Hi, we rent equipment to restaurants, and more and more of them ask us for a delivery robot. Staff load the dishes, pick the tables on a screen, and it finds its own way there and back. I'm planning on 3,000 a year. These units move from one customer to the next, get knocked by chairs, have soup spilled over them and are wiped down every night. So no cable should show, the trays have to lift off for washing without tools, and our workshop must be able to change a drive wheel without taking the trays and the screen off.

It needs four trays that carry 10 kg each. Each one should hold four 170 mm bowls, and things up to 140 mm tall. Aisles are 700 mm wide and it has to turn round on the spot in one. Keep it within 560 mm wide, 600 deep and 1,400 tall, and 75 kg empty, since two people lift it into a van. It should do 0.8 m/s, go up and down a 5 degree ramp fully loaded, and stand there with the power off. Some floors are wet tile, and some have 5 mm strips between rooms that it must creep over.

If it touches somebody it has to notice. The stop button has to work even when the software hangs. Run it on 48 V like the rest of our fleet, at about 50 W on average over a trip, out loaded and back empty. It must last 13 hours in service, with half of that time parked. After that it should charge by itself on a floor dock, or from a plug. The dock is a separate job and will follow your design.

**Design reasoning**

## What the brief asks in numbers

I budget 64 kg and calculate with 67, so the loaded robot weighs 107 kg or 1,050 N.

- **Ramp:** 1,050 N × sin 5° = 91 N along the slope.
- **Driving up it:** 91 N, plus 21 N of rolling resistance (2%) and 37 N to gain 0.35 m/s², is 149 N. On two wheels of 70 mm radius that is 5.2 N m each.
- **Standing on it:** 91 N / 2 × 0.07 m = 3.2 N m each.
- **A tray's worst load:** all 10 kg on its front edge.
- **Turning in 700 mm:** even a plain 500 × 527 box has a diagonal of 726 mm, so the corners must be well rounded.

## Trays between two leaning pillars

A single rear mast leaves the sides open. With 10 kg on the front edge, though, a 450 mm shelf puts 98 N × 0.45 m = 44 N m into one joint. Between side pillars the worst is 98 N × 0.31 m = 30 N m, shared by two brackets. I take the pillars: 420 mm between their faces, 500 mm outside.

They lean back 12.8°, while the trays stay in one column. The head then begins near the middle of the top tray, whose front half stays open from above. The brackets move 40 mm rearward per level, so each carrier has six holes a side and fits every level.

Tray pitch is 176 mm. Sheet, tray floor and pad take 7 mm and the screw tips above 5, which leaves 164 mm clear.

Each pillar's core is a hollow 25 × 90 mm extrusion. A side push of 160 N at the head gives each 80 N × 0.99 m, or 11 MPa on a section modulus of about 7,400 mm³. The net section beside the screw holes carries about the same.

## Keeping the drive wheels on the floor

A tall robot wants casters at its corners, and the drive wheels in the middle must still grip.

| Option | At the brief's limits | Result |
|---|---|---|
| Wheels fixed to the frame | 5 mm under the front casters lifts the drive wheels 2.6 mm | no drive |
| Wheels pressed down by springs, 143 N each | ramp needs a grip of 91 / 286 = 0.32 | slips on wet tile with polyurethane, at about 0.3, and asks more of rubber than the rocker does |
| Rocker: drive wheel behind the pivot, front caster ahead | tyre load grows from 143 to 202 N with the payload; 91 / 404 = 0.23, or 0.25 with the load that the slope takes off | chosen |

Stiffer springs would put 404 N of the empty robot's 657 N on the tyres, and leave too little on the casters that keep it upright.

The pivot lies 85 mm ahead of the axle, and the wheel moves 10 mm up and 7 down. A light coil-over damps it. The caster arm is 8 mm steel. With the caster leading, 162 N × 0.10 m gives 64 MPa at its front screw hole, and 190 with a threefold shock, under S235's yield.

## Motor, brake and axle

The battery cradle's side and the tyre are 72 mm apart, and the rocker stands in that gap, so a geared motor along the axle won't fit. I use hub servos.

| | Needed | Given |
|---|---|---|
| Torque | 5.2 N m | 8.5 rated, 25.5 peak |
| Speed at 0.8 m/s | 109 rpm | 109 rpm |
| Holding, power off | 3.2 N m | 5 N m spring brake |
| Axle clamp | 25.5 N m | 12 kN × 4.5 mm = 54 N m before the axle's flat rocks |

The clamp's V presses the axle's flat onto the rocker. A collar and a clip keep the wheel on if the clamp slackens.

## Seeing, touching, stopping

The lidar looks out of a slot at 159 to 185 mm. It sees one plane only, so two depth cameras above it, turned 25° outward, cover 140° together. A third camera watches the ceiling. Picking tables on the screen and finding the way there and back need software, which isn't shown here and has to be tested.

The skirt slides on two 10 mm bolts and opens a normally closed switch on each side. A hit at the lip lies 32 mm below bolts guided over 73 mm, so they would jam only at a friction of 73 / 64 = 1.1; acetal has about 0.2. A hit 143 mm out, where the corners begin, leaves only 73 / 286 = 0.26, and further round the skirt may jam once its slots' play is used up. If a test shows that no switch opens by then, the guide must become longer. The springs give 24 to 40 N over 8 mm, then rubber takes 4 more. Those springs absorb 0.26 J, which is 107 kg at 0.07 m/s. At 0.8 m/s it is 34 J, so at speed the sensors must stop the robot first. The motion board feeds a separate watchdog chip only while the computer answers. After 0.2 s of silence, or 0.16 m at full speed, the chip cuts the run line and drops the brakes. The stopping distance sets the speed limit, and has yet to be tested, loaded, on wet tile and down a wet ramp.

The stop button has two contacts. They cut the drivers' run line and drop the brakes at once, and both motor relays 0.6 s later, without software.

## Spills

A trough under the lowest tray drains over both ends of the base. The nose laps over the rear cover there on a squeezed foam strip, and aprons on the pillar linings shed into the trough. Panes close the camera windows, and the rear vents open downward.

## Materials and processes at 3,000 a year

| Pieces | Material | Process | What it asks of the shape |
|---|---|---|---|
| Covers, skirt, head shells, trays | PC-ABS | injection moulding | even walls of 2.5 to 3 mm, draft |
| Pillar spines | aluminium 6063-T6 | extrusion | one section, with 12 mm lands for threads |
| Base plate, bulkheads, deck, side frames | steel S235 | laser, bending | flat blanks; bends at sheet radius |
| Tray carriers | aluminium 5052 | laser, bending | rails bent from the sheet |
| Tray brackets (24,000) | steel DC01 | stamping | threads in drawn collars |
| Clevises (12,000) | steel S235 | stamping | pin holes reamed in line |
| Pivot pins | stainless 304 | cold heading | head formed, groove rolled |
| Tray pads | silicone | pressing | shallow ribs |
| Bumper liners | acetal | injection moulding | two bearings in one piece |

Bought: hub motors, dampers, casters, battery, sensors, computers, display and switches.

## Power and cables

The pack is 48 V, 15 Ah, and I use 648 of its 720 Wh. Parked, the robot draws 28 W. Driving, it draws 47 W empty and 55 loaded, 51 on average. Half and half gives 39.5 W, or 514 Wh in 13 hours. A 12 Ah pack gives 518 Wh when new and soon falls short; this one still gives 518 with a fifth of it lost. The pack lies between the wheels, low down, and its cradle clears the floor by 24 mm. Power climbs the left pillar and data the right, through grommets, and each motor lead has a free loop at its rocker.

## Assembly and service

The base plate is the datum. Rear casters, battery, lidar, bulkheads and deck go on first, then the rockers from below. Pillars, bumper, nose, head, side covers, electronics, rear cover and trays follow.

To change a wheel, raise the robot, take off the rear cover and one lower side cover, unplug the motor, pull two pins, and the rocker drops out. Trays and head stay on.

## Check

| Target | Verdict |
|---|---|
| 560 × 600 × 1,400 mm | met: 501 × 527 × 1,266 |
| Turn in 700 mm | met as drawn: circle of about 620; to be tested with the wider base and touch strips, which make it 620 + 59 = 679 at most |
| 75 kg | met as drawn: about 67; to be weighed again with the wider base and touch strips |
| 10 kg a tray | carrier's strength met even with all of it on one front corner: 98 N × 0.27 m on the 3 × 20 mm rail alone is 132 MPa, and 5052-H32 yields at about 160; the bracket's bend has to be worked out for the same load; sag at the middle of the front edge to be tested |
| 170 mm bowls, 140 mm tall | met: pad 399 mm wide, 164 clear |
| 0.8 m/s, loaded ramp | met on torque; speed not shown, as 109 rpm at 48 V leaves no reserve for a low pack or worn tyres: the hub's maker must confirm it at the pack's lowest voltage or wind the motor faster, and the stopping test must allow 0.8 m/s; missed on a wet ramp until a test proves the tyres: the slope takes load off them, so about 0.31 is needed at steady speed and over 0.4 while speeding up, and polyurethane gives about 0.3; the drive tyres are therefore soft grooved rubber, which wears faster and must be tested speeding up a wet ramp, loaded |
| Standing on the ramp, power off | brakes met; wet grip to be tested on the rubber tyres: up to 0.25 needed, where polyurethane gives about 0.3 |
| 5 mm strips | missed on wet tile: about 0.42 needed loaded, an estimate, which the rubber tyres must beat in a test; dry floor to be tested |
| 48 V | met |
| 50 W | to be tested: 51 calculated |
| 13 h | to be tested: 16.4 calculated with a new pack, and 13.1 with a fifth of it lost, which takes 39.5 × 13 / (0.9 × 0.8 × 48) = 14.9 of its 15 Ah; the draw has to be measured on the soft tyres, and if they roll harder, the aged pack falls short |
| Notices touch | missed in part: the front skirt feels a touch at creeping speed, though its corners are unproven, but sides, rear and trays have no touch sensor; they need pressure-sensitive strips, which take some turning room and at the trays must sit on the carriers, so that the trays still lift off |
| Stop without software | met in the planned circuit, where both contacts act without a processor; the boards are drawn bare, so it has to be tested with the computer hung |
| Spills, wiping, knocks by chairs | to be tested, the knocks on the covers and their screw bosses; the base is open below and must not be hosed |
| Hidden cables, washable trays, wheel change | met: leads run inside the covers, trays lift off three pegs, a rocker leaves by two pins; if PC-ABS fails in a dishwasher's heat and detergent, still to be tried, the trays need another plastic |
| Dock and plug charging | to be tested with the dock |

A weak spot I can't accept: empty, a side push at the head of about 657 N × 0.158 / 1.2 = 87 N turns it over, so nobody may lean on it. Pushed from behind, it nods on its rockers first. Somebody will lean on it, so casters and base must move out toward 560 mm, at the cost of turning room, and the trays closer together, with the head closer above them. With about 10 mm a side kept for touch strips and 150 mm clear over each tray, there is room for 19 mm further out on each side and 70 mm lower. That gives 657 × 0.177 / 1.13 = 103 N, and whether this is enough has to be tested against the push that such robots must bear, from behind too, where the nod brings the weight nearer to the front casters.

Another stays open: with a flat battery the brakes stay on, and dragging it takes 2 × 5 / 0.07 = 143 N. The hubs need a brake release that works by hand, unless the buyer, whom I have yet to ask, agrees to dragging.

The wider stance, the lower trays and head, and the touch strips aren't in the model that follows. Pillars, covers and head have to be laid out anew for them, and the strips need hidden leads that part where a carrier comes off. All this holds up its release, and so do the sum for the tray bracket's bend and the tests of the tyres, the stopping distance, the stop button and the skirt's corners.

design.py (build123d, millimetres) builds the pieces and their assembly, and ends with product, the parts list, where each made piece names the folder of its shop programs. Its other words: bodies: what moves as one, the first standing still; joins: how the copies of a body hold; joints: a tree, each at 0 in the pose drawn; holds_by: the pair that keeps a setting, or hand, or load; stops: copies that meet at the end of a range; loops: pins that close a linkage; followers: pushed along until they touch; rolls: how it runs on the floor; springs: their two ends; cables: drawn only; order: each copy with the way it comes from, and how far; show: about six seconds of the product at work; along: threaded on before the wire is fixed; bends: pressed aside as the other moves; carries: the load of its use; yearly: how many are made in a year; spec: the ratings, loads, sizes and flows of such a product; drives: what moves each axis; tools: tool points with their payload; tolerances: datums, sizes and fits that matter, by piece. Part 1 of 4:

FILE: design.py
"""Restaurant delivery robot with four trays. X runs across it, the face looks toward -Y, the drive axle lies over Y = 0."""
import math
from functools import cache

from build123d import *


WALL, DRAFT, SEAM = 3, 0.8, 0.6  # covers: wall, draft in degrees, gap at a seam
LIP_H, LIP_LAND, LIP_PLAY = 2.5, 1.4, 0.3  # a seam's lip, the wall beside its rebate, and the play between them
SIDES = (1, -1)  # the robot's left (+X), then its right

# Pillars
PILLAR_IN, PILLAR_RIM, PILLAR_OUT = 210, 222, 250
# Round a white side: its rim (y, z), the edge of its flat (y, z), and 1 where that edge is a crease, 0 where it blends.
SIDE_ROWS = [
    (191, 1099, 158, 1053, 1), (160, 1097, 135, 1055, 1), (100, 1080, 94, 1041, 1), (46, 1056, 65, 1025, 1),
    (19, 1027, 52, 1004, 1), (5, 989, 43, 972, 1), (-25, 887, 22, 885, 1), (-72, 730, -15, 727, 1),
    (-119, 570, -54, 572, 1), (-158, 437, -88, 442, 0.6), (-184, 347, -110, 342, 0), (-193, 277, -120, 272, 0),
    (-186, 207, -121, 202, 0), (-176, 142, -118, 142, 0), (-167, 90, -112, 104, 0), (-153, 52, -100, 82, 0),
    (-122, 28, -76, 71, 0), (-50, 25, -30, 69, 0), (60, 25, 35, 69, 0), (138, 27, 80, 72, 0),
    (167, 48, 103, 90, 0), (178, 112, 117, 135, 0), (181, 192, 120, 197, 0), (174, 254, 104, 255, 0),
    (156, 292, 78, 292, 0), (122, 337, 38, 313, 0), (104, 377, -15, 339, 0), (100, 412, -46, 387, 0.3),
    (102, 447, -18, 440, 1), (108, 487, 36, 473, 1), (117, 537, 66, 519, 1), (131, 622, 89, 617, 1),
    (154, 762, 117, 762, 1), (180, 912, 145, 912, 1), (200, 1027, 162, 1012, 1), (204, 1072, 165, 1039, 1)]
# What guides the flank from rim to flat: (x, share of the way) at a crease and at a blend.
SIDE_GUIDES = [((PILLAR_RIM, 0), (PILLAR_RIM, 0)), ((237, 0.06), (237, 0.04)), ((244, 0.45), (249.5, 0.4)), ((PILLAR_OUT, 1), (PILLAR_OUT, 1))]
SIDE_SEAM = [(-215, 311), (-172, 312), (-133, 322), (-46, 358), (29, 396), (66, 414), (125, 425)]
INNER_GUIDES = [(PILLAR_RIM, 0), (216, 0.5), (212, 2.5), (PILLAR_IN, 8)]  # inner cover: x, inset from the rim
INNER_FOOT, INNER_RIM = 333, 3.9  # its lower edge; its wall under the lip
# Its foot dips behind the lowest tray bracket and turns inward as an apron, which sheds spills over the trough's wall
APRON_ENDS, APRON_DIP, APRON_Z, APRON_LIP, APRON_T, APRON_FALL = (-182, 120), (-110, 10), 303.5, (200, 178), 2.6, 10  # the lip's x at the ends and in the dip
BLANKS, BLANK, BLANK_REACH = (583, 815), (9, 15, 0.5), 66
ACCENT_T = 0.4
ACCENT_UPPER = ([(-110, 201), (-102, 234), (-82, 257), (-23, 283), (13, 297), (37, 299), (62, 288), (90, 253), (112, 201)],
                [(-88, 201), (-79, 228), (-62, 246), (-23, 263), (13, 277), (34, 279), (56, 269), (77, 239), (92, 201)])
ACCENT_LOWER = ([(-110, 138), (-101, 104), (-87, 86), (-63, 78), (0, 77), (63, 78), (87, 86), (101, 104), (110, 138)],
                [(-89, 138), (-81, 112), (-70, 99), (-52, 94), (0, 93), (52, 94), (70, 99), (81, 112), (89, 138)])

# Neck
NECK_AT, NECK_HALF, NECK_SLOPE = (234, 114, 1086), (78, 65), 18  # an ellipse on the pillar's slanting top
NECK_OUT, NECK_H, NECK_WALL, TONGUE_LEAN = 220.5, 17, 2.5, 42
PILLAR_TOP = [(30, 1051), (116, 1088), (195, 1104)]

# Base
BASE_HALF, SKIRT_FOOT, SLOT_LOW, SLOT_HIGH, SLOT_END = 219, 32, 159, 185, -110
SKIRT_ROWS = [(20, -258, 76), (39, -270, 76), (68, -248, 80), (167, -257, 74)]  # z, front y, corner radius
NOSE_FRONT, NOSE_CORNER, FRONT_SAG = -257, 70, 12
NOSE_CREASE, NOSE_SLOPE = 220, 32
REAR_BACK, REAR_CORNER, REAR_SAG, REAR_CREASE, REAR_SLOPE = 259, 70, 52, 168, 40
BASE_SEAM, BASE_LAP, SHELF_END = -48, 14, -152
SEAL, SEAL_GAP = 3, 2.2  # the foam strip in the trough's seam is squeezed by a good quarter
SCOOP_Z, SCOOP_R, SCOOP_HALF = 275, 66, 205
BASE_EDGE, REAR_TAPER, REAR_FOOT = 4.5, 18, SKIRT_FOOT - 10
PROW, PROW_ROWS = 22, [(0, 1), (30, 0.8), (60, 0.4), (95, 0.08), (130, 0), (165, 0), (200, 0), (230, 0), (260, 0)]  # how far it stands out; x and its share of that
EYE_AT, EYE_TURN, EYE_WINDOW, EYE_BLEND = (46, -232, 252), 25, (56, 20), 2  # depth cameras
PANE, PANE_T = (66, 28, 12), 1  # a smoke-tinted pane, clear to infrared, closes each window from inside
LENS_AT, LENS_TURN, LENS_SIZE, LENS_SKEW, LENS_T = (136, -250.5, 204), 4.5, (54, 19), 10, 3

# Trays
TRAY_L, TRAY_W, TRAY_CORNER, TRAY_FLOOR, TRAY_H = 496, 409, 68, 2.5, 7.5
TRAY_NOTCH = (92, 58, 30)  # half width at the mouth and at the root, depth
TRAY_LIP, TRAY_LIP_END = (0.3, 2.5, 5), 198  # the lip that covers the carrier's ends: set back, thick, deep; it stops short of the rails
# A tray lifts off for washing. Its coned middle peg finds a round hole; the outer two lie in slots, which clock it and let it grow by 2 each way
TRAY_PEGS, TRAY_PEG, PEG_HOLE, PEG_SLOT = (-120, 0, 120), (7, 1.5, 4.4, 5), 7.6, (12, 8)  # a peg's root, land, tip and length
TRAY_SINK = (5, 9)  # the carrier's countersinks
LEVEL_0, LEVEL_PITCH, LEVELS = 337, 176, 4
CARRIER_T, CARRIER_HALF, CARRIER_INSET, RAIL_H, RAIL_L = 3, 209, 5, 20, 386
PAD_T, PAD_INSET, PAD_BORDER, PAD_PITCH, PAD_GROOVE = 1.5, 5.2, 10, 6, (3.5, 0.4)  # fine ribs inside a plain border; the V between them is shallow enough to wipe out

# Head
FACE_AT, FACE_TILT = (0, 41, 1168), 23
GLASS, GLASS_R, GLASS_T = (371, 181), 44, 2
BEZEL_ROWS = [(0, 378, 188, 47, 45), (3, 390, 196, 50, 50), (10, 400, 203, 52, 54), (24, 406, 208, 52, 56)]  # depth, width, height, upper and lower corner
HEAD_HALF, HEAD_BACK, HEAD_R = 203, 252, 50
HEAD_TOP, HEAD_BOTTOM, HEAD_SEAM = ((103, 1254), -16), ((21, 1063), 11), ((76, 1144), 7)  # a point (y, z) and the slope rearward
BEZEL_LIP, BEZEL_LIP_L, BEZEL_LIP_END, BEZEL_GROOVE = (397.2, 200, 48), 4, -40, 8  # it reaches under the shells, round the top and sides
GRILLE_AT, GRILLE_RINGS, GRILLE_PITCH, GRILLE_D = (146, 1187), 4, 5, 2.2
COVER_SCREWS = [(45, 1025), (181, 1040), (-42, 771), (136, 772), (78, 446), (-144, 421)]  # (y, z) in an inner cover
SIDE_SCREWS = [(-177, 298), (-134, 82)]  # (y, z) in a lower side cover
RAIL_HOLES, RAIL_HOLE_D, RAIL_HOLE_Z = (-159, -64, -53, -28), 4, 11

# Chassis
PLATE_Z, PLATE_T, PLATE_HALF, PLATE_FRONT, PLATE_BACK, PLATE_WAIST = 95, 6, 206, -227, 210, 96
PLATE_TOP, PLATE_CORNER = PLATE_Z + PLATE_T, (112, -138)  # its front corners are cut away over the caster arms
TENONS, TENON, TENON_PLAY = (-107, 120), (20, 6), 0.5  # the base plate's tenons in the side frames
SHEET, HEAVY, LIGHT, NECK_T, FRAME_T = 3, 4, 2, 5, 6  # sheet gauges; each is bent to an inside radius of its thickness
BULKHEAD_Y, BULKHEAD_FLANGE, FRAME_X, DECK_Z = 105, 30, 207, 200
DECK_TOP, DECK_FRONT, DECK_BACK = DECK_Z + SHEET, -217, 183
GROMMET, PILLAR_GROMMET, PLATE_GROMMET = (32, 27), (25, 20), (16, 11)  # hole in the sheet, and a bore that passes the leads' plugs
DECK_WAYS, BULKHEAD_WAY, FRAME_WAY = [(36, 5), (-36, 5), (52, 156), (-52, 156)], 152, (-134, 258)
HOLDER, MOTOR_HOLDER, SPINE_HOLDERS, CABLE_X = (7.4, 1.5, 12), (74, 160), (120, 380, 640), 229  # cable holders: bore, wall and length; where they are
BATTERY, FOAM_T, FOAM_GAP, BATTERY_LEAD = (190, 210, 64), 4, 2.7, (28, 5)  # the foam is squeezed by a third
CRADLE_Z = PLATE_Z - BATTERY[2] - 2 * FOAM_GAP - LIGHT
CASTER_X, CASTER_Y, CASTER_D, CASTER_H, CASTER_TRAIL = 158, (-176, 152), 63, 80, 20  # as far out as their sweep inside the covers allows
CASTERS, CASTER_SIZE, CASTER_HOLES, CASTER_PLATE = [(s * CASTER_X, y) for y in CASTER_Y for s in SIDES], 60, 44, 3
RISER_GROOVE = (28, 10)  # a riser sets each rear caster under the base plate

# Drive and suspension. Each swing arm is a rocker, with the drive wheel behind its pivot and the front caster ahead of it, so that both share every load:
# each tyre carries 143 N empty and 202 N loaded (44 and 39% on the two), so that 5 degrees ask a grip of 0.25, and the frame stands on the pivots and the rear casters, not on springs.
WHEEL_D, WHEEL_W, TRACK, AXLE_D, AXLE_FLATS, AXLE_COLLAR = 140, 45, 386, 15, 12, 19
HUB_R, HUB_OUT, HUB_BEARINGS, STACK = 62, 27.5, (-20.5, 15.5), (42, 55, -12.5, 17.5)  # from the tyre's middle; the stator's radii and ends
AXLE_Z = WHEEL_D / 2
TYRE_GROOVES, TYRE_GROOVE = (-9, 0, 9), (3, 2)  # from the tyre's middle; width and depth
AXLE_END, AXLE_CLIP = 4, (12, 23, 1.3)  # how far the axle stands past its clamp; its DIN 6799 clip's groove, outside and thickness
ARM_X, ARM_W, ARM_FRONT, PIVOT_Y, PIVOT_Z, EYE_Y = 142, 32, -107, -85, 47, 72
SWING, DROOP = 7, 5  # up and down at the drive wheel, in degrees
CRANK_T, CRANK_R, CRANK_RIM, CRANK_SHOULDER = 8, 10, 1, 11  # the caster arm: gauge, bend radius, rim round the caster's plate, and where it widens, up its ramp
CRANK_HEEL, CRANK_SCREWS, CRANK_BENDS = -52, (-95, -63), (-104, -144)  # along y
ARM_TOP, CLEVIS_GAP, CLEVIS_L, CLEVIS_HOLES = AXLE_Z - AXLE_FLATS / 2, 35, 44, 24
CLEVIS_DROP, CLEVIS_DOWEL, CLEVIS_DOWELS = PLATE_Z - PIVOT_Z, (3, 10), (16, 34)  # the dowels stand on a diagonal, so far apart in x and y
DOWEL_PLAY, DOWEL_ZONE = 0.1, 0.05  # a dowel is tight in base plate or spine, and slips into clevis or side frame; the holes' position zone
PIN_D, PIN_PLAY, PIN_FLOAT, PIN_HEAD, CLIP_GROOVE = 10, 0.04, 0.6, (16, 2.5), (8, 1.05)
BUSH_D, BUSH_PRESS, EYE_FLOAT = 12, 0.08, 1
CLAMP, CLAMP_HOLES, CLAMP_GAP, CLAMP_BOLT, CLAMP_THREAD, CLAMP_HEAD = (ARM_W, 48, 22), 30, 0.8, (8, 25), (6, 11), (13, 5.5)
DAMPER_L, DAMPER_SEATS, DAMPER_CAP = 125, (32, 105), 68
DAMPER_RISE = DECK_Z - CLEVIS_DROP - PIVOT_Z
DAMPER_RUN = math.sqrt(DAMPER_L**2 - DAMPER_RISE**2)
BUFFER_Y, BUFFER = -40, (16, 25)

# Bumper. The skirt is screwed to a steel bar, whose two bolts slide in acetal liners under the base plate, 32 over the lip and on a span of 73
BUMP, BUMP_GIVE, BUMPER_BUFFER, BUFFER_X = 8, 4, (20, 15), 63  # free stroke, then the buffers' give
BUMP_END = BUMP + BUMP_GIVE  # here the bar's ears meet the base plate, before a switch bottoms or the skirt touches anything
GUIDE_X, GUIDE_Z, GUIDE_Y, GUIDE_HALF, GUIDE_FOOT = 35, 71, (-207, -133), (100, 56), 55  # the guide's front and rear flange
GUIDE_D, GUIDE_THREAD, GUIDE_HEAD, GUIDE_SLOT = 10, (8, 13), (16, 7), (12.3, 10.3)  # the slots' width lets the skirt swing onto one switch when a corner is hit
LINER, LINER_WALL = (100, 24, 3), 2
BAR_Y, BAR_HALF, BAR_Z, BAR_EARS, BAR_SCREWS = GUIDE_Y[0] - BUMPER_BUFFER[1] - BUMP, 96, (40, 88, 134), (82, 20), (48, 126)  # its back; foot, top and the ears' top; the ears' middle and width
GUIDE_L = GUIDE_Y[1] + LINER[2] - BAR_Y
SWITCH_X, SWITCH_L, SWITCH_TRAVEL, SWITCH_WAY = 86, 34, 16, -155
BUMPER_SPRING = {"wire": 1, "outer": 14, "active_coils": 4, "free_length": 32, "fitted_length": GUIDE_Y[0] - LINER[2] - BAR_Y}

# Spines and brackets
SPINE_X, SPINE_Y, SPINE_W, SPINE_T, SPINE_ENDS = PILLAR_IN + WALL, -50, 90, 25, (-118, 720)
SPINE_WALLS, SPINE_LAND = (6, 5), 12  # inner wall, other walls; where the inner wall is tapped
LEVEL_SHIFT, BRACKET_DROP, BRACKET, SPINE_HOLES, TRAY_SCREW_X = 40, 18, (104, 34, 30), 56, 190
SPINE_Z, LEAN = LEVEL_0 - BRACKET_DROP, math.degrees(math.atan2(LEVEL_SHIFT, LEVEL_PITCH))
SPINE_BOLTS_Z, SPINE_DOWEL, NECK_SCREWS, TAB_X, TAB_SCREWS, NECK_W, NECK_PLAY = (228, 280), (6, 16), (680, 705), 182, 846, 36, 1
LIMITER, COVER_PEG_D, COVER_PEG_HOLE = (9, 6.4, 2.9), 5.8, 6  # a limiter is 0.1 short of the wall, so that the bracket nips the cover
NECK_PATH = [(x, z) for x, heights in ((SPINE_X + SPINE_T - SPINE_WALLS[1] - NECK_T / 2, (668, 742)), (TAB_X + NECK_T / 2, (790, 858))) for z in heights]
NECK_CABLE, NECK_WINDOW = (181, 95), (14, 22)
HIDDEN_SCREWS = [(151, 150), (110, 245)]  # (y, z), from the side frame into a lower side cover

# Electrics and cover fixings
LIDAR_Y, LIDAR_Z, LIDAR_BASE, LIDAR_D = -205, 127, 56, 50
CAMERA, CAMERA_FRONT, CAMERA_BACK = (62, 24), WALL + PANE_T + 0.4, 27
CAMERA_LENSES = (-20, 0)  # the stereo pair lies at the camera's inboard end, where both lenses see past the pocket's outer wall
COMPUTER_AT, CONVERTER_AT, RESISTORS_AT = (-108, 154), (68, 160), [(157, 135), (157, 170)]  # (x, z) on the rear bulkhead, behind the vents
UNIT_Y, UNIT_FOOT = BULKHEAD_Y + SHEET, 3
BOARD_T, STANDOFF_L, BOARD_EDGE, FUSE_AT = 1.6, 12, 5, (-57.5, -32)  # the leads under a board end 4 over the deck screws' button heads
HEAD_FLOOR, HEAD_FLANGE_DEPTH, HEAD_MEET = 1117, 28, 1196
BOARDS = {"Power board": ((95, 83, DECK_Z), (180, 110)), "Motion board": ((-80, 80, DECK_Z), (90, 70)),
          "Head board": ((62, 144, HEAD_FLOOR), (80, 64)), "Android board": ((-52, 144, HEAD_FLOOR), (110, 75))}  # middle, size
CONTACT_X, CONTACT_Y, CONTACT_Z, CONTACT_BLOCK, CONTACT_HEAD, CONTACT_STEM, CONTACT_SINK = 40, 222, 41, (112, 26, 10), (20, 4), (5, 20), 1.5
NUT_H, TERMINAL_T = 4.7, 0.8
HANGER_Y, PANEL_Y, PANEL_Z, PANEL_X, PANEL, PANEL_ROWS = 207, 247, 130, 24, (88, 52), (142, 117)
VENTS, VENT_X, VENT_Z, VENT_PITCH, VENT_HOOD, VENT_WALL = 4, 108, 108, 11, (56, 9, 7), 2.5  # louvres; a hood's width, height and stand
CEILING_EYE, STOP_BUTTON, RELEASE_BUTTON = (0, 130, 1254), (0, 192, 1236), (70, 192, 1236)  # their seats on the head
TURRETS, TURRET_D, PANEL_HOLE = (CEILING_EYE, STOP_BUTTON, RELEASE_BUTTON), 44, 22.3
DISPLAY, STOP_STROKE = (270, 160, 6), 4
FLOOR_T, PILOT = 2.5, 0.78  # under a screw head in a well; pilot hole as a share of a tapping screw
COMPUTER, CONVERTER, RESISTOR, COLLAR_H = (84, 148, 34), (56, 70, 26), (20, 58, 16), 1
SOCKETS = {  # on each board, from its middle
    "Power board": {"battery": (-79, -28), "battery data": (-70, -12), "left motor": (72, -32), "right motor": (35, -32), "left resistor": (72, -13), "right resistor": (35, -13),
                    "head": (72, 6), "panel": (35, 45), "dock": (-22, 46), "converter": (-60, 28), "computer": (-68, 47), "link": (-80, 17)},
    "Motion board": {"link": (18, 27), "computer": (-24, 27), "left bumper": (6, -28), "right bumper": (-6, -28)},
    "Head board": {"base": (18, -24), "stop": (-18, 24), "release": (32, -11), "android": (-18, -24), "left speaker": (20, 24), "right speaker": (2, 24)},
    "Android board": {"data": (-34, -27), "display": (3, -30), "supply": (45, -3), "camera": (1, 29), "antenna": (31, -30)}}


def tan(angle):
    return math.tan(math.radians(angle))


def sin(angle):
    return math.sin(math.radians(angle))


def cos(angle):
    return math.cos(math.radians(angle))


def slab(x0, x1, y0, y1, z0, z1):
    return Solid.make_box(x1 - x0, y1 - y0, z1 - z0, Plane((x0, y0, z0)))


def rod(start, way, length, d, taper=0):
    """A cylinder from a point along a direction; with taper (degrees) it widens on its way."""
    plane = Plane(start, z_dir=way)
    return Solid.make_cone(d / 2, d / 2 + length * tan(taper), length, plane) if taper else Solid.make_cylinder(d / 2, length, plane)


def across(points, x0, x1):
    """A polygon in (y, z), drawn out from x0 to x1."""
    return Solid.extrude(Face(Wire.make_polygon([(x0, y, z) for y, z in points])), (x1 - x0, 0, 0))


def beyond(plane, reach=1500):
    """All that lies in front of a plane."""
    return Solid.make_box(2 * reach, 2 * reach, reach, Plane(plane.from_local_coords((-reach, -reach, 0)), plane.x_dir, plane.z_dir))


def sloped(y, z, angle):
    """The plane through (y, z) that rises rearward by an angle; its normal points up."""
    return Plane((0, y, z), (1, 0, 0), (0, -sin(angle), cos(angle)))


def outline(points):
    """A flat polygon; a third number rounds that corner."""
    edges, ends = [], []
    for before, p, after in zip(points[-1:] + points[:-1], points, points[1:] + points[:1]):
        c = Vector(p[:2])
        a, b = (Vector(before[:2]) - c).normalized(), (Vector(after[:2]) - c).normalized()
        r, half = p[2] if len(p) > 2 else 0, a.get_angle(b) / 2
        ends.append((c + a * (r / tan(half)), c + (a + b).normalized() * (r / sin(half) - r), c + b * (r / tan(half))) if r else (c, None, c))
    for (start, middle, end), following in zip(ends, ends[1:] + ends[:1]):
        if middle is not None:
            edges.append(Edge.make_three_point_arc(start, middle, end))
        if (following[0] - end).length > 1e-6:
            edges.append(Edge.make_line(end, following[0]))
    return Face(Wire(edges))


def rounded(w, h, r, u=0, v=0):
    return [(u + a * w / 2, v + b * h / 2, r) for a, b in ((-1, -1), (1, -1), (1, 1), (-1, 1))]


def symmetric(points):
    """An outline from its +X half."""
    return points + [(-p[0], *p[1:]) for p in reversed(points)]


def plate(plane, points, t):
    return Solid.extrude(plane * outline(points), plane.z_dir * t)


def funnel(plane, first, second, length):
    """A drafted prism from one outline on a plane to another further along its normal."""
    return Solid.make_loft([(plane * outline(first)).outer_wire(), (plane.offset(length) * outline(second)).outer_wire()], ruled=True)


def bent(path, t, radius=None):
    """The section of a strip that is bent along a centre line."""
    points, left, right, r = [Vector(p) for p in path], [], [], radius or t
    for k, p in enumerate(points):
        a = (p - points[k - 1] if k else points[1] - p).normalized()
        b = (points[k + 1] - p).normalized() if k + 1 < len(points) else a
        turn, mitre = a.cross(b).Z, Vector(-(a + b).Y, (a + b).X) / (1 + a.dot(b))
        for side, row in ((1, left), (-1, right)):
            q = p + mitre * (side * t / 2)
            row.append((q.X, q.Y, 0 if abs(turn) < 1e-6 else r if turn * side > 0 else r + t))
    return outline(right + left[::-1])


def flange(root, out, up, along, t, leg, angle=90):
    """A bend and its leg. It starts at root on the sheet's inside face, runs out and turns up; leg is an outline from (u0, 0) round to (u1, 0), u along the edge."""
    root, out, up, along = map(Vector, (root, out, up, along))
    axis, (u0, u1) = Axis(root + up * t, out.cross(up)), (leg[0][0], leg[-1][0])
    edge = Face(Wire.make_polygon([root + along * u0, root + along * u1, root + along * u1 - up * t, root + along * u0 - up * t]))
    flat = Solid.extrude(Plane(root, along, along.cross(out)) * outline(leg), up * -t)
    return [Solid.revolve(edge, angle, axis), flat.rotate(axis, angle)]


def tab(u0, u1, length, r=4):
    return [(u0, 0), (u0, length, r), (u1, length, r), (u1, 0)]


def at(point, way=(0, 0, 1), x=None):
    return Location(Plane(point, x_dir=x, z_dir=way))


def way_of(place):
    return Plane(place).z_dir


def pins(places, d, depth, above=0.5):
    """A cylinder under each of these places, along its screw."""
    return [rod(p.position + way_of(p) * above, -way_of(p), depth + above, d) for p in places]


def bore(places, d, depth, above=0.5, into=Location()):
    """Holes under these places; into is where the piece stands."""
    add(pins([into.inverse() * p for p in places], d, depth, above), mode=Mode.SUBTRACT)


def well(place, d, length, inset):
    """The sunk seat of a screw: its hollow (inset 0), its outside (inset 1) or in between."""
    return rod(place.position - way_of(place) * FLOOR_T * inset, way_of(place), length, d + 4 * inset, 0.6)


def boss(place, skip, d, length):
    """The boss that a tapping screw enters after passing skip of other pieces."""
    return rod(place.position - way_of(place) * skip, -way_of(place), length, 2 * d, 0.6)


def pilots(places, skip, d, room):
    """The holes in these screws' bosses, cored down to the wall of the room that they stand in."""
    holes = []
    for place in places:
        start, way = place.position - way_of(place) * (skip - 0.5), -way_of(place)
        depth = max((point - start).dot(way) for point, _ in room.find_intersection_points(Axis(start, way))) - 0.5
        holes.append(rod(start, way, depth, round(PILOT * d, 1), -0.3))
    return holes


def hollow(body, room, mouth):
    """A body less the room inside it, open at the plane that both stand on."""
    open_end = lambda f: f.geom_type == GeomType.PLANE and abs(mouth.to_local_coords(f.center()).Z) < 1e-3
    outside, inside = body.faces(), (room & beyond(mouth)).faces()
    rims = [rim for f in outside if open_end(f) for rim in f.cut(*filter(open_end, inside)).faces()]
    return Solid(Shell([f for f in outside + inside if not open_end(f)] + rims))


# Where each copy stands. A screw's place is the middle of the face that it bears on, and looks toward its head.
UP, DOWN, FORE, AFT = (0, 0, 1), (0, 0, -1), (0, -1, 0), (0, 1, 0)
HANDS = {1: "Left", -1: "Right"}
FACE = Plane(FACE_AT, (1, 0, 0), (0, -cos(FACE_TILT), sin(FACE_TILT)))
HEAD_SPLIT = sloped(*HEAD_SEAM[0], HEAD_SEAM[1])
RIM_PLANE = Plane.YZ.offset(PILLAR_RIM)
BEZEL_DEPTH = BEZEL_ROWS[-1][0]
SPINE = Pos(0, SPINE_Y, SPINE_Z) * Rot(-LEAN, 0, 0)
DAMPER_TOP = (EYE_Y - DAMPER_RUN, PIVOT_Z + DAMPER_RISE)
PIN_GRIPS = {"Pivot pin": CLEVIS_GAP + 2 * HEAVY, "Damper pin": ARM_W}
TRAY_HOLES = [(s * TRAY_SCREW_X, SPINE_Y + LEVEL_SHIFT * k) for s in SIDES for k in range(-1, LEVELS + 1)]


def turned(side):
    """Leaves a left-hand copy as it is and turns a right-hand one half round."""
    return Rot(0, 0, 90 - 90 * side)


def spine_y(z):
    return SPINE_Y + (z - SPINE_Z) * LEVEL_SHIFT / LEVEL_PITCH


def eye_plane(side):
    return Plane((side * EYE_AT[0], *EYE_AT[1:]), (cos(EYE_TURN), side * sin(EYE_TURN), 0), (side * sin(EYE_TURN), -cos(EYE_TURN), 0))


def lens_plane(side):
    return Plane((side * LENS_AT[0], *LENS_AT[1:]), (cos(LENS_TURN), side * sin(LENS_TURN), 0), (side * sin(LENS_TURN), -cos(LENS_TURN), 0))


def on_bulkhead(x, z):
    """A unit's place on the rear bulkhead, with its length across the robot."""
    return at((x, UNIT_Y, z), AFT, UP)


def board_holes(name):
    w, h = BOARDS[name][1]
    return [(a * (w / 2 - BOARD_EDGE), b * (h / 2 - BOARD_EDGE)) for a in ((1, 0, -1) if w > 150 else SIDES) for b in SIDES]


def left(name):
    return PLACES[name][:len(PLACES[name]) // 2]


def right(name):
    return PLACES[name][len(PLACES[name]) // 2:]


PLACES = {name: [Location()] for name in (
    "Base plate", "Deck", "Battery cradle", "Contact hanger", "Bumper guide", "Bumper bar", "Skirt", "Nose cover", "Rear cover", "Seam seal", "Head frame", "Head top shell", "Head bottom shell",
    *(f"{hand} {piece}" for hand in HANDS.values() for piece in ("upper cover", "lower cover", "inner cover", "neck cover", "caster arm")))}
PLACES |= {
    "Bulkhead": [turned(s) for s in SIDES],
    "Side frame": [Pos(s * (FRAME_X + FRAME_T / 2), 0, 0) for s in SIDES],
    "Left spine": [SPINE], "Right spine": [SPINE],
    "Spine dowel": [at((s * (FRAME_X + SPINE_DOWEL[1]), spine_y(sum(SPINE_BOLTS_Z) / 2) + k * SPINE_HOLES / 2, sum(SPINE_BOLTS_Z) / 2), (-s, 0, 0)) for s in SIDES for k in SIDES],
    "Neck bracket": [SPINE * turned(s) for s in SIDES],
    "Battery": [Pos(0, 0, CRADLE_Z + LIGHT + FOAM_GAP)],
    "Battery pad": [Pos(0, 0, z) for z in (CRADLE_Z + LIGHT, PLATE_Z - FOAM_GAP)],
    **{name: [Pos(x, y, 0) for x, y in CASTERS] for name in ("Caster plate", "Caster fork")},
    "Caster wheel": [Pos(x, y + CASTER_TRAIL, CASTER_D / 2) for x, y in CASTERS],
    "Caster riser": [Pos(s * CASTER_X, CASTER_Y[1], CASTER_H) for s in SIDES],
    **{name: [at((s * TRACK / 2, 0, AXLE_Z), (s, 0, 0), UP) for s in SIDES] for name in ("Hub stator", "Hub brake", "Hub driver", "Hub rotor", "Tyre")},
    "Hub bearing": [at((s * (TRACK / 2 + z), 0, AXLE_Z), (s, 0, 0)) for s in SIDES for z in HUB_BEARINGS],
    "Swing arm": [Pos(s * ARM_X, 0, 0) for s in SIDES],
    "Axle clamp": [Pos(s * ARM_X, 0, ARM_TOP + CLAMP[2]) for s in SIDES],
    "Axle clip": [at((s * (ARM_X - CLAMP[0] / 2 - 0.02), 0, AXLE_Z), (-s, 0, 0), DOWN) for s in SIDES],
    "Clamp screw": [Pos(s * ARM_X, k * CLAMP_HOLES / 2, ARM_TOP + CLAMP[2]) for s in SIDES for k in SIDES],
    "Clevis dowel": [at((s * ARM_X + k * CLEVIS_DOWELS[0] / 2, PIVOT_Y + k * CLEVIS_DOWELS[1] / 2, PLATE_TOP), DOWN) for s in SIDES for k in SIDES],
    "Clevis": [Pos(s * ARM_X, y, z + CLEVIS_DROP) for s in SIDES for y, z in ((PIVOT_Y, PIVOT_Z), DAMPER_TOP)],
    "Pivot bush": [at((s * ARM_X + k * ARM_W / 2, PIVOT_Y, PIVOT_Z), (k, 0, 0)) for s in SIDES for k in SIDES],
    "Pivot pin": [at((s * (ARM_X + PIN_GRIPS["Pivot pin"] / 2), *p), (s, 0, 0)) for s in SIDES for p in ((PIVOT_Y, PIVOT_Z), DAMPER_TOP)],
    "Damper pin": [at((s * (ARM_X - ARM_W / 2), EYE_Y, PIVOT_Z), (-s, 0, 0)) for s in SIDES],
    **{name: [at((s * ARM_X, EYE_Y, PIVOT_Z), (0, -DAMPER_RUN, DAMPER_RISE), (1, 0, 0)) * Pos(0, 0, z) for s in SIDES]
       for name, z in (("Damper cylinder", 0), ("Damper rod", 0), ("Damper spring", DAMPER_SEATS[0]))},
    "Bump stop": [Pos(s * ARM_X, BUFFER_Y, PLATE_Z) for s in SIDES],
    "Guide liner": [at((0, y, GUIDE_Z), way, (1, 0, 0)) for y, way in zip(GUIDE_Y, (FORE, AFT))],
    **{name: [at((s * GUIDE_X, y, GUIDE_Z), AFT) for s in SIDES] for name, y in (("Guide bolt", BAR_Y + GUIDE_L), ("Bumper spring", BAR_Y))},
    "Guide nut": [at((s * GUIDE_X, BAR_Y - HEAVY, GUIDE_Z), FORE, (1, 0, 0)) for s in SIDES],
    "Bumper buffer": [at((s * BUFFER_X, GUIDE_Y[0], GUIDE_Z), AFT) for s in SIDES],
    **{name: [at((s * SWITCH_X, GUIDE_Y[0], GUIDE_Z), FORE) for s in SIDES] for name in ("Bumper switch", "Switch plunger")},
    "Switch nut": [at((s * SWITCH_X, GUIDE_Y[0] + HEAVY, GUIDE_Z), AFT, (1, 0, 0)) for s in SIDES],
    "Plate grommet": [Pos(s * SWITCH_X, SWITCH_WAY, PLATE_Z + PLATE_T / 2) for s in SIDES],
    "Lidar": [Pos(0, LIDAR_Y, LIDAR_Z)], "Lidar stand": [Pos(0, LIDAR_Y, 0)],
    "Depth camera": [Location(eye_plane(s)) * turned(s) for s in SIDES], "Camera bracket": [Location(eye_plane(s)) for s in SIDES],
    "Camera pane": [Location(eye_plane(s).offset(-WALL - PANE_T)) for s in SIDES],
    "Front lens": [Location(lens_plane(s)) * Pos(0, 0, LENS_T / 2) * Rot(0, 90 - 90 * s, 0) for s in SIDES],
    "Navigation computer": [on_bulkhead(*COMPUTER_AT)], "Converter": [on_bulkhead(*CONVERTER_AT)], "Brake resistor": [on_bulkhead(*p) for p in RESISTORS_AT],
    **{name: [Pos(x, y, z + STANDOFF_L)] for name, ((x, y, z), _) in BOARDS.items()},
    "Standoff": [Pos(x + u, y + v, z) for name, ((x, y, z), _) in BOARDS.items() for u, v in board_holes(name)],
    "Grommet": [*(Pos(*p, DECK_Z + SHEET / 2) for p in DECK_WAYS), *(at((0, s * (BULKHEAD_Y + SHEET / 2), BULKHEAD_WAY), (0, s, 0)) for s in SIDES)],
    "Pillar grommet": [at((s * (FRAME_X + FRAME_T / 2), *FRAME_WAY), (-s, 0, 0)) for s in SIDES],
    "Cable holder": [place for s in SIDES for place in (at((s * MOTOR_HOLDER[0], BULKHEAD_Y, MOTOR_HOLDER[1]), FORE, UP),
                                                        *(SPINE * at((s * CABLE_X, -SPINE_W / 2, z), FORE, (1, 0, 0)) for z in SPINE_HOLDERS))],
    "Contact block": [Pos(0, CONTACT_Y, CONTACT_Z)],
    "Charging contact": [at((s * CONTACT_X, CONTACT_Y, CONTACT_Z - CONTACT_BLOCK[2] + CONTACT_SINK), DOWN) for s in SIDES],
    "Contact nut": [Pos(s * CONTACT_X, CONTACT_Y, CONTACT_Z + z) for z in (0, NUT_H + TERMINAL_T) for s in SIDES],
    "Ring terminal": [Pos(s * CONTACT_X, CONTACT_Y, CONTACT_Z + NUT_H) * turned(s) for s in SIDES],
    **{name: [at((PANEL_X, PANEL_Y, PANEL_ROWS[0]), AFT, (1, 0, 0))] for name in ("Power switch", "Switch boot")},
    **{name: [at((x, PANEL_Y, PANEL_ROWS[1]), AFT, UP)] for name, x in (("Charge socket", -PANEL_X), ("Socket cap", -PANEL_X), ("Dock receiver", 0))},
    "Socket nut": [at((x, PANEL_Y - WALL, PANEL_ROWS[1]), FORE) for x in (-PANEL_X, 0)],
    **{name: [Pos(s * (PILLAR_OUT + ACCENT_T / 2), 0, 0) for s in SIDES] for name in ("Upper accent", "Lower accent")},
    "Tray bracket": [Pos(s * PILLAR_IN, SPINE_Y + k * LEVEL_SHIFT, LEVEL_0 + k * LEVEL_PITCH) * turned(s) for s in SIDES for k in range(LEVELS)],
    **{name: [Pos(0, 0, LEVEL_0 + k * LEVEL_PITCH + z) for k in range(LEVELS)] for name, z in (("Tray carrier", 0), ("Tray", CARRIER_T), ("Tray pad", CARRIER_T + TRAY_FLOOR))},
    **{name: [Location(FACE)] for name in ("Bezel", "Face glass", "Display")},
    "Antenna": [Location(FACE) * Pos(170, 18, -GLASS_T - FLOOR_T)],
    "Speaker": [at((s * TAB_X, *GRILLE_AT), (s, 0, 0), AFT) for s in SIDES],
    "Ceiling camera": [Pos(CEILING_EYE)], "Stop button": [Pos(STOP_BUTTON)], "Stop knob": [Pos(STOP_BUTTON)], "Release switch": [Pos(RELEASE_BUTTON)],
    "Panel nut": [at((x, y, z - WALL), DOWN) for x, y, z in TURRETS]}
PLACES |= {name.replace("pin", "clip"): [p * Pos(0, 0, -grip - PIN_FLOAT - 1.02) for p in PLACES[name]] for name, grip in PIN_GRIPS.items()}

SCREWS = {  # the machine screws come with a nylon locking patch to DIN 267-28, which is left off
    **{name: (size, [at((s * CASTER_X + a * CASTER_HOLES / 2, y + b * CASTER_HOLES / 2, CASTER_H - CASTER_PLATE), DOWN) for s in SIDES for a in SIDES for b in SIDES])
       for name, size, y in zip(("Caster screw", "Riser screw"), ("ISO4762 M6x10", "ISO4762 M6x25"), CASTER_Y)},
    "Arm screw": ("ISO7380 M8x12", [at((s * ARM_X, y, ARM_TOP - HEAVY), DOWN) for s in SIDES for y in CRANK_SCREWS]),
    "Cradle screw": ("ISO4762 M5x8", [at((a * 55, b * 121, PLATE_Z - LIGHT), DOWN) for a in SIDES for b in SIDES]),
    "Clevis screw": ("ISO4762 M6x10", [at((s * ARM_X, PIVOT_Y + k * CLEVIS_HOLES / 2, PLATE_Z - HEAVY), DOWN) for s in SIDES for k in SIDES]),
    "Damper clevis screw": ("ISO4762 M6x16", [at((s * ARM_X, DAMPER_TOP[0] + k * CLEVIS_HOLES / 2, DECK_TOP)) for s in SIDES for k in SIDES]),
    "Bulkhead screw": ("ISO4762 M6x10", [at((s * x, k * (BULKHEAD_Y + 19), PLATE_TOP + SHEET)) for k in SIDES for s in SIDES for x in (102, CASTER_X)]),
    "Deck screw": ("ISO7380 M5x10", [at((x, k * (BULKHEAD_Y - 15), DECK_TOP)) for k in SIDES for x in (-175, -10, 10, 175)]),
    "Frame screw": ("ISO7380 M6x16", [at((s * (FRAME_X + FRAME_T), k * (BULKHEAD_Y + 19), z), (s, 0, 0)) for s in SIDES for k in SIDES for z in (124, 177)]),
    "Spine bolt": ("ISO4762 M8x20", [at((s * FRAME_X, spine_y(z) + k * SPINE_HOLES / 2, z), (-s, 0, 0)) for s in SIDES for z in SPINE_BOLTS_Z for k in SIDES]),
    "Neck screw": ("ISO7380 M5x10", [SPINE * at((s * (SPINE_X + SPINE_T), 0, z), (s, 0, 0)) for s in SIDES for z in NECK_SCREWS]),
    "Tab screw": ("ISO4762 M5x8", [SPINE * at((s * (TAB_X - SHEET), k * 9, TAB_SCREWS), (-s, 0, 0)) for s in SIDES for k in SIDES]),
    "Bracket screw": ("ISO7380 M5x16", [p * at((-SHEET, k * SPINE_HOLES / 2, -BRACKET_DROP), (-1, 0, 0)) for p in PLACES["Tray bracket"] for k in SIDES]),
    "Tray screw": ("ISO10642 M4x8", [at((s * TRAY_SCREW_X, SPINE_Y + (n + k) * LEVEL_SHIFT, LEVEL_0 + n * LEVEL_PITCH + CARRIER_T)) for n in range(LEVELS) for s in SIDES for k in SIDES]),
    "Guide screw": ("ISO4762 M6x10", [at((s * x, y, PLATE_Z - HEAVY), DOWN) for s in SIDES for x, y in ((64, -186), (18, -156))]),
    "Liner screw": ("ISO7045 M3x8", [p * Pos(0, 0, LINER[2]) for p in PLACES["Guide liner"]]),
    "Skirt screw": ("TAPPING 4.2x13", [at((k * BAR_EARS[0], BAR_Y, z), AFT) for z, row in zip(BAR_SCREWS, ((1, 0, -1), SIDES)) for k in row]),
    "Lidar screw": ("ISO7045 M3x8", [at((a * 18, LIDAR_Y + b * 12, LIDAR_Z - SHEET), DOWN) for a in SIDES for b in SIDES]),
    "Stand screw": ("ISO4762 M4x8", [at((a * 51, LIDAR_Y + b * 10, PLATE_TOP + SHEET)) for a in SIDES for b in SIDES]),
    "Camera screw": ("ISO7045 M3x8", [p * at((k * 12, 0, -CAMERA_BACK - SHEET), DOWN) for p in PLACES["Camera bracket"] for k in SIDES]),
    "Camera foot screw": ("ISO4762 M3x6", [p * at((k * 11, DECK_TOP + SHEET - EYE_AT[2], -CAMERA_BACK - 19), AFT) for p in PLACES["Camera bracket"] for k in SIDES]),
    "Computer screw": ("ISO4762 M3x6", [p * Pos(a * 35, b * 82, UNIT_FOOT) for p in PLACES["Navigation computer"] for a in SIDES for b in SIDES]),
    "Converter screw": ("ISO4762 M3x6", [p * Pos(0, b * 41, UNIT_FOOT) for p in PLACES["Converter"] for b in SIDES]),
    "Resistor screw": ("ISO4762 M3x6", [p * Pos(0, b * 35, UNIT_FOOT) for p in PLACES["Brake resistor"] for b in SIDES]),
    "Board screw": ("ISO7045 M3x6", [p * Pos(0, 0, STANDOFF_L + BOARD_T) for p in PLACES["Standoff"]]),
    "Hanger screw": ("ISO4762 M5x8", [at((s * 45, HANGER_Y - 21, PLATE_Z - SHEET), DOWN) for s in SIDES]),
    "Block screw": ("ISO4762 M4x12", [at((s * 12, CONTACT_Y + 1, CONTACT_Z + SHEET)) for s in SIDES]),
    "Nose screw": ("TAPPING 4.2x13", [at((s * x, DECK_FRONT - SHEET, 226), AFT) for s in SIDES for x in (112, 148)]),
    "Rear screw": ("ISO7045 M3x6", [at((s * x, y + FLOOR_T, z), AFT) for x, y, z in ((90, DECK_BACK + 2 * SHEET, 219), (22, HANGER_Y, 71)) for s in SIDES]),
    "Cover screw": ("TAPPING 2.9x9.5", [at((s * (PILLAR_RIM - FLOOR_T), *p), (-s, 0, 0)) for s in SIDES for p in COVER_SCREWS]),
    "Side screw": ("ISO7045 M3x6", [at((s * (SPINE_X + FLOOR_T), *p), (s, 0, 0)) for s in SIDES for p in SIDE_SCREWS]),
    "Hidden screw": ("TAPPING 4.2x16", [at((s * FRAME_X, *p), (-s, 0, 0)) for s in SIDES for p in HIDDEN_SCREWS]),
    "Bezel screw": ("TAPPING 4.2x13", [Location(FACE) * at((s * 153, v, -HEAD_FLANGE_DEPTH - SHEET), DOWN) for s in SIDES for v in (-16, 55)]),
    "Speaker screw": ("ISO7045 M3x8", [p * at((k * 13, 0, -SHEET), DOWN) for p in PLACES["Speaker"] for k in SIDES]),
    "Floor screw": ("TAPPING 4.2x13", [at((s * x, y, HEAD_FLOOR + SHEET)) for s in SIDES for x, y in ((125, 118), (95, 198))]),
    "Shell screw": ("TAPPING 4.2x13", [at((s * x, y, HEAD_MEET - FLOOR_T), DOWN) for s in SIDES for x, y in ((130, 172), (60, 226))])}
PLACES |= {name: places for name, (_, places) in SCREWS.items()}
PLACES |= {name: [p * at((0, 0, -grip), DOWN) for p in PLACES[screw]] for name, screw, grip in (
    ("Frame nut", "Frame screw", FRAME_T + SHEET), ("Deck nut", "Deck screw", 2 * SHEET), ("Clamp nut", "Clamp screw", CLAMP[2] + HEAVY), ("Clevis nut", "Damper clevis screw", SHEET + HEAVY))}
PLACES["Bracket spacer"] = [p * Pos(0, 0, -SHEET - WALL) for p in PLACES["Bracket screw"]]
COVER_PEGS = [(spine_y(z), z) for z in (SPINE_Z + 2 * LEVEL_PITCH, SPINE_Z)]  # (y, z): behind the third and the lowest tray bracket


def inward(points):
    """Unit normals toward the inside of a counter-clockwise outline."""
    chords = [((b - a).normalized() + (c - b).normalized()).normalized() for a, b, c in zip(points[-1:] + points[:-1], points, points[1:] + points[:1])]
    return [Vector(-c.Y, c.X) for c in chords]


def dish(rings, inset):
    """A shallow body along X, or that body shrunk by a wall. Four closed rings of points (x, y, z) guide its flank from the rim to the flat."""
    way, count, nets = math.copysign(1, rings[-1][0].X - rings[0][0].X), len(rings[0]), []
    steps = [sum((ring[(i + 1) % count] - ring[i]).length for ring in rings) ** 0.8 for i in range(count)]
    knots = [sum(steps[:i]) for i in range(count + 1)]
    for k, ring in enumerate(rings):
        normals = [Vector(0, n.X, n.Y) for n in inward([Vector(p.Y, p.Z) for p in ring])]
        slopes = [math.atan2(abs(b.X - a.X), (b - a).dot(n)) for n, a, b in zip(normals, rings[max(k - 1, 0)], rings[min(k + 1, 3)])]
        points = [p + (n * math.tan(slope / 2) - (way, 0, 0)) * inset for p, n, slope in zip(ring, normals, slopes)]
        curve = Edge.make_spline(points, periodic=True, parameters=knots).geom_adaptor()
        rates = [Vector(curve.DN(t, 1)) / 3 for t in knots[:-1]]
        nets.append([(points[i], points[i] + rates[i] * h, points[(i + 1) % count] - rates[(i + 1) % count] * h, points[(i + 1) % count]) for i, h in enumerate(steps)])
    flank = [Face.make_bezier_surface([list(net[i]) for net in nets]) for i in range(count)]
    return Solid(Shell(flank + [Face(Wire([Edge.make_bezier(*span) for span in net])) for net in (nets[0], nets[-1])]))


RIM = [Vector(row[:2]) for row in SIDE_ROWS]


@cache
def side_body(inset=0):
    rings = []
    for crease, blend in SIDE_GUIDES:
        spots = [Vector(blend) + (Vector(crease) - Vector(blend)) * row[4] for row in SIDE_ROWS]
        rings.append([Vector(x, y0 + (y1 - y0) * share, z0 + (z1 - z0) * share) for (x, share, _), (y0, z0, y1, z1, _) in zip(spots, SIDE_ROWS)])
    return dish(rings, inset)


@cache
def inner_body(inset=0, narrower=0):
    return dish([[Vector(x, p.X + n.X * (by + narrower), p.Y + n.Y * (by + narrower)) for p, n in zip(RIM, inward(RIM))] for x, by in INNER_GUIDES], inset)


def past_seam(way, shift=0):
    """All that lies above (1) or below (-1) the seam of the side covers, with the gap, which widens inward."""
    with BuildPart() as part:
        with BuildSketch(Plane.YZ.offset(PILLAR_OUT + 60)):
            with BuildLine():
                line = Spline([(y, z + way * (60 * tan(DRAFT) - SEAM / 3 - shift)) for y, z in SIDE_SEAM])
                Polyline(line @ 1, (400, (line @ 1).Y), (400, 400 + 900 * way), (-400, 400 + 900 * way), (-400, (line @ 0).Y), line @ 0)
            make_face()
        extrude(amount=160, dir=(-1, 0, -way * tan(DRAFT)))
    return part.part


def over_pillar(lift=0):
    """All that lies above the arc of the pillar's top."""
    with BuildPart() as part:
        with BuildSketch(Plane.YZ.offset(100)):
            with BuildLine():
                arc = ThreePointArc([(y, z + lift) for y, z in PILLAR_TOP])
                Polyline(arc @ 1, ((arc @ 1).X, 1300), ((arc @ 0).X, 1300), arc @ 0)
            make_face()
        extrude(amount=300)
    return part.part


def neck_outline(inset, lift):
    plane = Plane((NECK_AT[0], NECK_AT[1], NECK_AT[2] + lift), (1, 0, 0), (0, -sin(NECK_SLOPE), cos(NECK_SLOPE)))
    return Face(Wire([Edge.make_ellipse(NECK_HALF[0] - inset / cos(TONGUE_LEAN), (NECK_HALF[1] - inset) / cos(NECK_SLOPE), plane)]))


@cache
def tongue_body(inset=0):
    """The gusset under the head on a pillar's inner face."""
    lean = Vector(tan(TONGUE_LEAN), 0, -1)
    return Solid.extrude(neck_outline(inset, 0).moved(Location(lean * -8)), lean * 80) & slab(100, PILLAR_RIM + inset, 0, 300, 900, 1200)


@cache
def neck_body(inset=0):
    """The lobe between a pillar's top and the head."""
    with BuildPart() as part:
        add(Solid.make_loft([neck_outline(inset - 0.5, -12).outer_wire(), neck_outline(inset + 0.7, NECK_H - inset / cos(NECK_SLOPE)).outer_wire()], ruled=True))
        add(beyond(Plane((NECK_OUT - inset, 0, NECK_AT[2]), (0, 1, 0), (1, 0, tan(2)))), mode=Mode.SUBTRACT)
        outer = part.faces().filter_by(GeomType.PLANE).sort_by(Axis.X)[-1]
        fillet(outer.edges().sort_by(Axis.Y)[0:1] + outer.edges().sort_by(Axis.Y)[-1:], 11 - inset)
        fillet(part.faces().filter_by(GeomType.PLANE).sort_by(Axis.Z)[-1].edges(), 9 - inset)
    return part.part

def plan(z, front, sag, corner, inset, end):
    """The base's outline at a height: a bowed end with round corners, and sides that part toward the open end."""
    way = math.copysign(1, end - front)
    half, y = BASE_HALF - inset, front + way * inset
    flare = half + (abs(end - y) - sag - corner) * tan(DRAFT)
    with BuildSketch() as sketch:
        with BuildLine():
            arc = ThreePointArc((-half + corner * tan(DRAFT), y + way * sag), (0, y), (half - corner * tan(DRAFT), y + way * sag))
            Polyline(arc @ 1, (flare, end), (-flare, end), arc @ 0)
        make_face()
        fillet([v for v in sketch.vertices() if abs(v.Y - end) > 1], corner - inset)
    return sketch.face().moved(Location((0, 0, z)))


@cache
def skirt_body(inset=0):
    end = -90 + inset
    with BuildPart() as part:
        add(Solid.make_loft([plan(z, front, FRONT_SAG, corner, inset, end).outer_wire() for z, front, corner in SKIRT_ROWS], ruled=True))
        add(beyond(sloped(NOSE_FRONT, SLOT_LOW - inset, DRAFT)), mode=Mode.SUBTRACT)
        for z, radius in ((SLOT_LOW - inset, 7 - inset), (SKIRT_ROWS[1][0], 14 - inset), (SKIRT_ROWS[2][0], 4 + inset)):
            fillet([e for e in part.edges() if abs(e.center().Z - z) < 2.5 and e.bounding_box().size.Z < 3 and e.center().Y < (end - 1 if z > 100 else -180)], radius)
    return part.part


def scoop(front, inset):
    """The trough under the lowest tray, which widens and drains from the seam toward one end of the base."""
    wires, way = [], math.copysign(1, front)
    for y in (BASE_SEAM - way * 60, front * 1.2):
        r = SCOOP_R + inset + (y - BASE_SEAM) * way * tan(DRAFT)
        x, z = SCOOP_HALF - SCOOP_R, SCOOP_Z + SCOOP_R
        with BuildLine(Plane.XZ.offset(-y)) as line:
            FilletPolyline((-x - r, z + 80), (-x - r, z - r), (x + r, z - r), (x + r, z + 80), radius=r)
            Line((x + r, z + 80), (-x - r, z + 80))
        wires.append(line.wire())
    return Solid.make_loft(wires, ruled=True)


def lapped_scoop(front, inset):
    """The nose's trough steps up at the seam and laps over the rear cover's, whose edge presses a foam strip against the step."""
    rise = WALL + LIP_PLAY
    return scoop(front, inset - rise) + (scoop(front, inset) & beyond(Plane.XZ.offset(rise - BASE_SEAM - inset)))


def base_body(front, sag, corner, foot, crease, slope, prow, taper, inset):
    """One end of the base: upright to a crease, then sloping back to the trough, with a prow in the middle of the slope."""
    way, end = -math.copysign(1, front), BASE_SEAM - math.copysign(20 + inset, front)
    wires = []
    for z in (crease - 30, INNER_FOOT + 30):
        y = front + way * ((z - crease) * tan(slope) + inset / cos(slope))
        bulge = prow * (z - crease) / (SCOOP_Z - crease)
        with BuildLine(Plane.XY.offset(z)) as line:
            Spline([(s * x, y - way * bulge * share) for s in (-1, 1) for x, share in PROW_ROWS[::s] if s > 0 or x]) if prow else Line((-260, y), (260, y))
            Polyline((260, y), (260, -way * 400), (-260, -way * 400), (-260, y))
        wires.append(line.wire())
    with BuildPart() as part:
        rows = ((foot, front + way * taper), (SLOT_LOW, front), (INNER_FOOT + 6 + inset, front)) if taper else ((foot, front), (INNER_FOOT + 6 + inset, front))
        add(Solid.make_loft([plan(z, y, sag, corner, inset, end).outer_wire() for z, y in rows], ruled=True))
        add(Solid.make_loft(wires, ruled=True), mode=Mode.SUBTRACT)
        add(lapped_scoop(front, inset) if front < 0 else scoop(front, inset), mode=Mode.SUBTRACT)
        face = max((f for f in part.faces() if 0.1 < f.normal_at().Z < 0.9 and abs(f.center().X) < 5), key=lambda f: f.area)
        fillet([e for e in face.edges() if e.center().Z < INNER_FOOT + 5], BASE_EDGE - inset)
    return part.part


def eye_pocket(side, inset):
    """A depth camera's pocket: taller and deeper at its outer end, and opening forward."""
    wires = []
    for forward, grow in ((0, 0), (45, 1)):
        with BuildSketch() as sketch:
            corners = [(-33, -12 - 3 * grow), (35 + 12 * grow, -13 - 14 * grow), (35 + 12 * grow, 12 + 2 * grow), (-33, 12 + 2 * grow)]
            Polygon([(side * (u - 2 * grow * (u < 0) + math.copysign(inset, u)), v + math.copysign(inset, v)) for u, v in corners][::side], align=None)
            fillet(sketch.vertices(), 8 + inset)
        wires.append((eye_plane(side).offset(-inset) * sketch.face()).outer_wire().moved(Location((0, -forward, 0))))
    return Solid.make_loft(wires, ruled=True)


def lens_outline(side, grow=0):
    w, h = LENS_SIZE[0] / 2 + grow, LENS_SIZE[1] / 2 + grow
    with BuildSketch() as sketch:
        Polygon([(side * (u + math.copysign(LENS_SKEW / 2, v)), v) for u, v in ((-w, -h), (w, -h), (w, h), (-w, h))][::side], align=None)
        fillet(sketch.vertices(), 3 + grow)
    return sketch.face()


@cache
def nose_body(inset=0):
    return base_body(NOSE_FRONT, FRONT_SAG, NOSE_CORNER, SLOT_HIGH - 10, NOSE_CREASE, NOSE_SLOPE, PROW, 0, inset) - beyond(sloped(NOSE_FRONT, SLOT_HIGH + inset, 180 - DRAFT))


@cache
def rear_body(inset=0):
    return base_body(REAR_BACK, REAR_SAG, REAR_CORNER, REAR_FOOT, REAR_CREASE, REAR_SLOPE, 0, REAR_TAPER, inset)


def tray_outline(inset=0):
    mouth, root, depth = TRAY_NOTCH
    w, l = TRAY_W / 2, TRAY_L / 2
    with BuildSketch() as sketch:
        Polygon((-w, -l), (-mouth, -l), (-root, depth - l), (root, depth - l), (mouth, -l), (w, -l), (w, l), (-w, l), align=None)
        fillet([v for v in sketch.vertices() if abs(v.X) > w - 1], TRAY_CORNER)
        fillet([v for v in sketch.vertices() if abs(v.X) < mouth + 1], 25)
        if inset:
            offset(amount=-inset)
    return sketch.face()


@cache
def bezel_body(inset=0):
    """The ring round the face, in the face's own frame."""
    wires = []
    for k, (depth, w, h, upper, lower) in enumerate(BEZEL_ROWS):
        by = inset * (0.3, 0.55, 0.85, 0.95)[k]
        with BuildSketch(Plane.XY.offset(-depth - inset)) as sketch:
            Rectangle(w - 2 * by, h - 2 * by)
            fillet(sketch.vertices().group_by(Axis.Y)[0], lower - by)
            fillet(sketch.vertices().group_by(Axis.Y)[-1], upper - by)
        wires.append(sketch.sketch.face().outer_wire())
    return Solid.make_loft(wires)


@cache
def head_body(way, inset=0):
    """The head's upper (1) or lower (-1) half, run on past its seams."""
    (y, z), slope = HEAD_TOP if way > 0 else HEAD_BOTTOM
    lid = sloped(y, z, slope + (0 if way > 0 else 180))
    rise = tan(HEAD_SEAM[1])
    with BuildPart() as part:
        add(slab(-260, 260, -30, 300, HEAD_SPLIT.origin.Z - (40 if way > 0 else 150), HEAD_SPLIT.origin.Z + (170 if way > 0 else 60)))
        walls = [Plane((s * HEAD_HALF, *HEAD_SEAM[0]), z_dir=Vector(s, 0, 0) + HEAD_SPLIT.z_dir * way * tan(1)) for s in SIDES]
        walls.append(Plane((0, HEAD_BACK, HEAD_SEAM[0][1] + (HEAD_BACK - HEAD_SEAM[0][0]) * rise), z_dir=(0, 1, way * tan(2))))
        for plane in (*walls, lid):
            add(beyond(plane.offset(-inset)), mode=Mode.SUBTRACT)
        base = part.faces().filter_by(Axis.Z)[0].center().Z
        fillet([e for e in part.edges() if e.center().Y > -29 and abs(e.center().Z - base) > 0.1], HEAD_R - inset)
    return part.part


def other_hand(piece):
    with BuildPart() as part:
        add(piece)
        mirror(about=Plane.YZ, mode=Mode.REPLACE)
    return part.part


def side_ribs(heights):
    """Level ribs behind a white cover's flat."""
    return [funnel(Plane.YZ.offset(SPINE_X + SPINE_T + 2), rounded(440, 1.4, 0, v=z), rounded(440, 1.7, 0, v=z), 12) for z in heights]


def upper_bosses():
    return [boss(p, -2, 3.2, 35) for p in left("Cover screw")]


def upper_room():  # with ribs
    return side_body(WALL) - upper_bosses() - side_ribs(range(540, 960, 100))


def upper_rebate():
    """Round the rim, for the inner cover's lip."""
    return side_body(LIP_LAND) - beyond(RIM_PLANE.offset(LIP_H + LIP_PLAY)) - upper_bosses()


def upper_pilots():
    return pilots(left("Cover screw"), FLOOR_T, 2.9, side_body(WALL))


@cache
def make_left_upper_cover():
    with BuildPart() as part:
        add(hollow(side_body(), upper_room(), RIM_PLANE))
        add(past_seam(-1), mode=Mode.SUBTRACT)
        add(upper_rebate(), mode=Mode.SUBTRACT)
        add(upper_pilots(), mode=Mode.SUBTRACT)
    return part.part


def make_right_upper_cover():
    return other_hand(make_left_upper_cover())


def lidar_notch(inset):
    """The end of the lidar's slot in a lower side cover; it opens outward."""
    def rows(grow, past):
        return [(-230, SLOT_LOW - grow), (SLOT_END + past, SLOT_LOW - grow, 3 + grow), (SLOT_END + past, SLOT_HIGH + grow, 3 + grow), (-230, SLOT_HIGH + grow)]
    return funnel(Plane.YZ.offset(PILLAR_RIM - 10), rows(inset - 1.5, inset - 12), rows(inset + 1.5, inset + 10), 50)


def lower_posts():
    return [well(p, 6.6, 45, 1) for p in left("Side screw")] + [boss(p, FRAME_T, 4.2, 45) for p in left("Hidden screw")]


def lower_room():
    return side_body(WALL) - lidar_notch(WALL) - lower_posts() - side_ribs((100, 215, 275))


def lower_pilots():
    return pilots(left("Hidden screw"), FRAME_T, 4.2, side_body(WALL))


@cache
def make_left_lower_cover():
    with BuildPart() as part:
        add(hollow(side_body() - lidar_notch(0), lower_room(), RIM_PLANE))
        add(past_seam(1), mode=Mode.SUBTRACT)
        add([post - beyond(RIM_PLANE) for post in lower_posts()])
        add([well(p, 6.6, 45, 0) for p in left("Side screw")] + lower_pilots(), mode=Mode.SUBTRACT)
        bore(left("Side screw"), 3.4, 4)
    return part.part


def make_right_lower_cover():
    return other_hand(make_left_lower_cover())


def along_apron(points, reach):
    """An outline (y, z) on the left pillar's inner face, drawn out both ways: it falls inward at the apron's slope, and rises outward by the draft."""
    rows = ((-reach, APRON_FALL), (0, 0), (100, DRAFT))
    return Solid.make_loft([(Plane.YZ.offset(PILLAR_IN + x) * outline([(y, z + x * tan(slope)) for y, z in points])).outer_wire() for x, slope in rows], ruled=True)
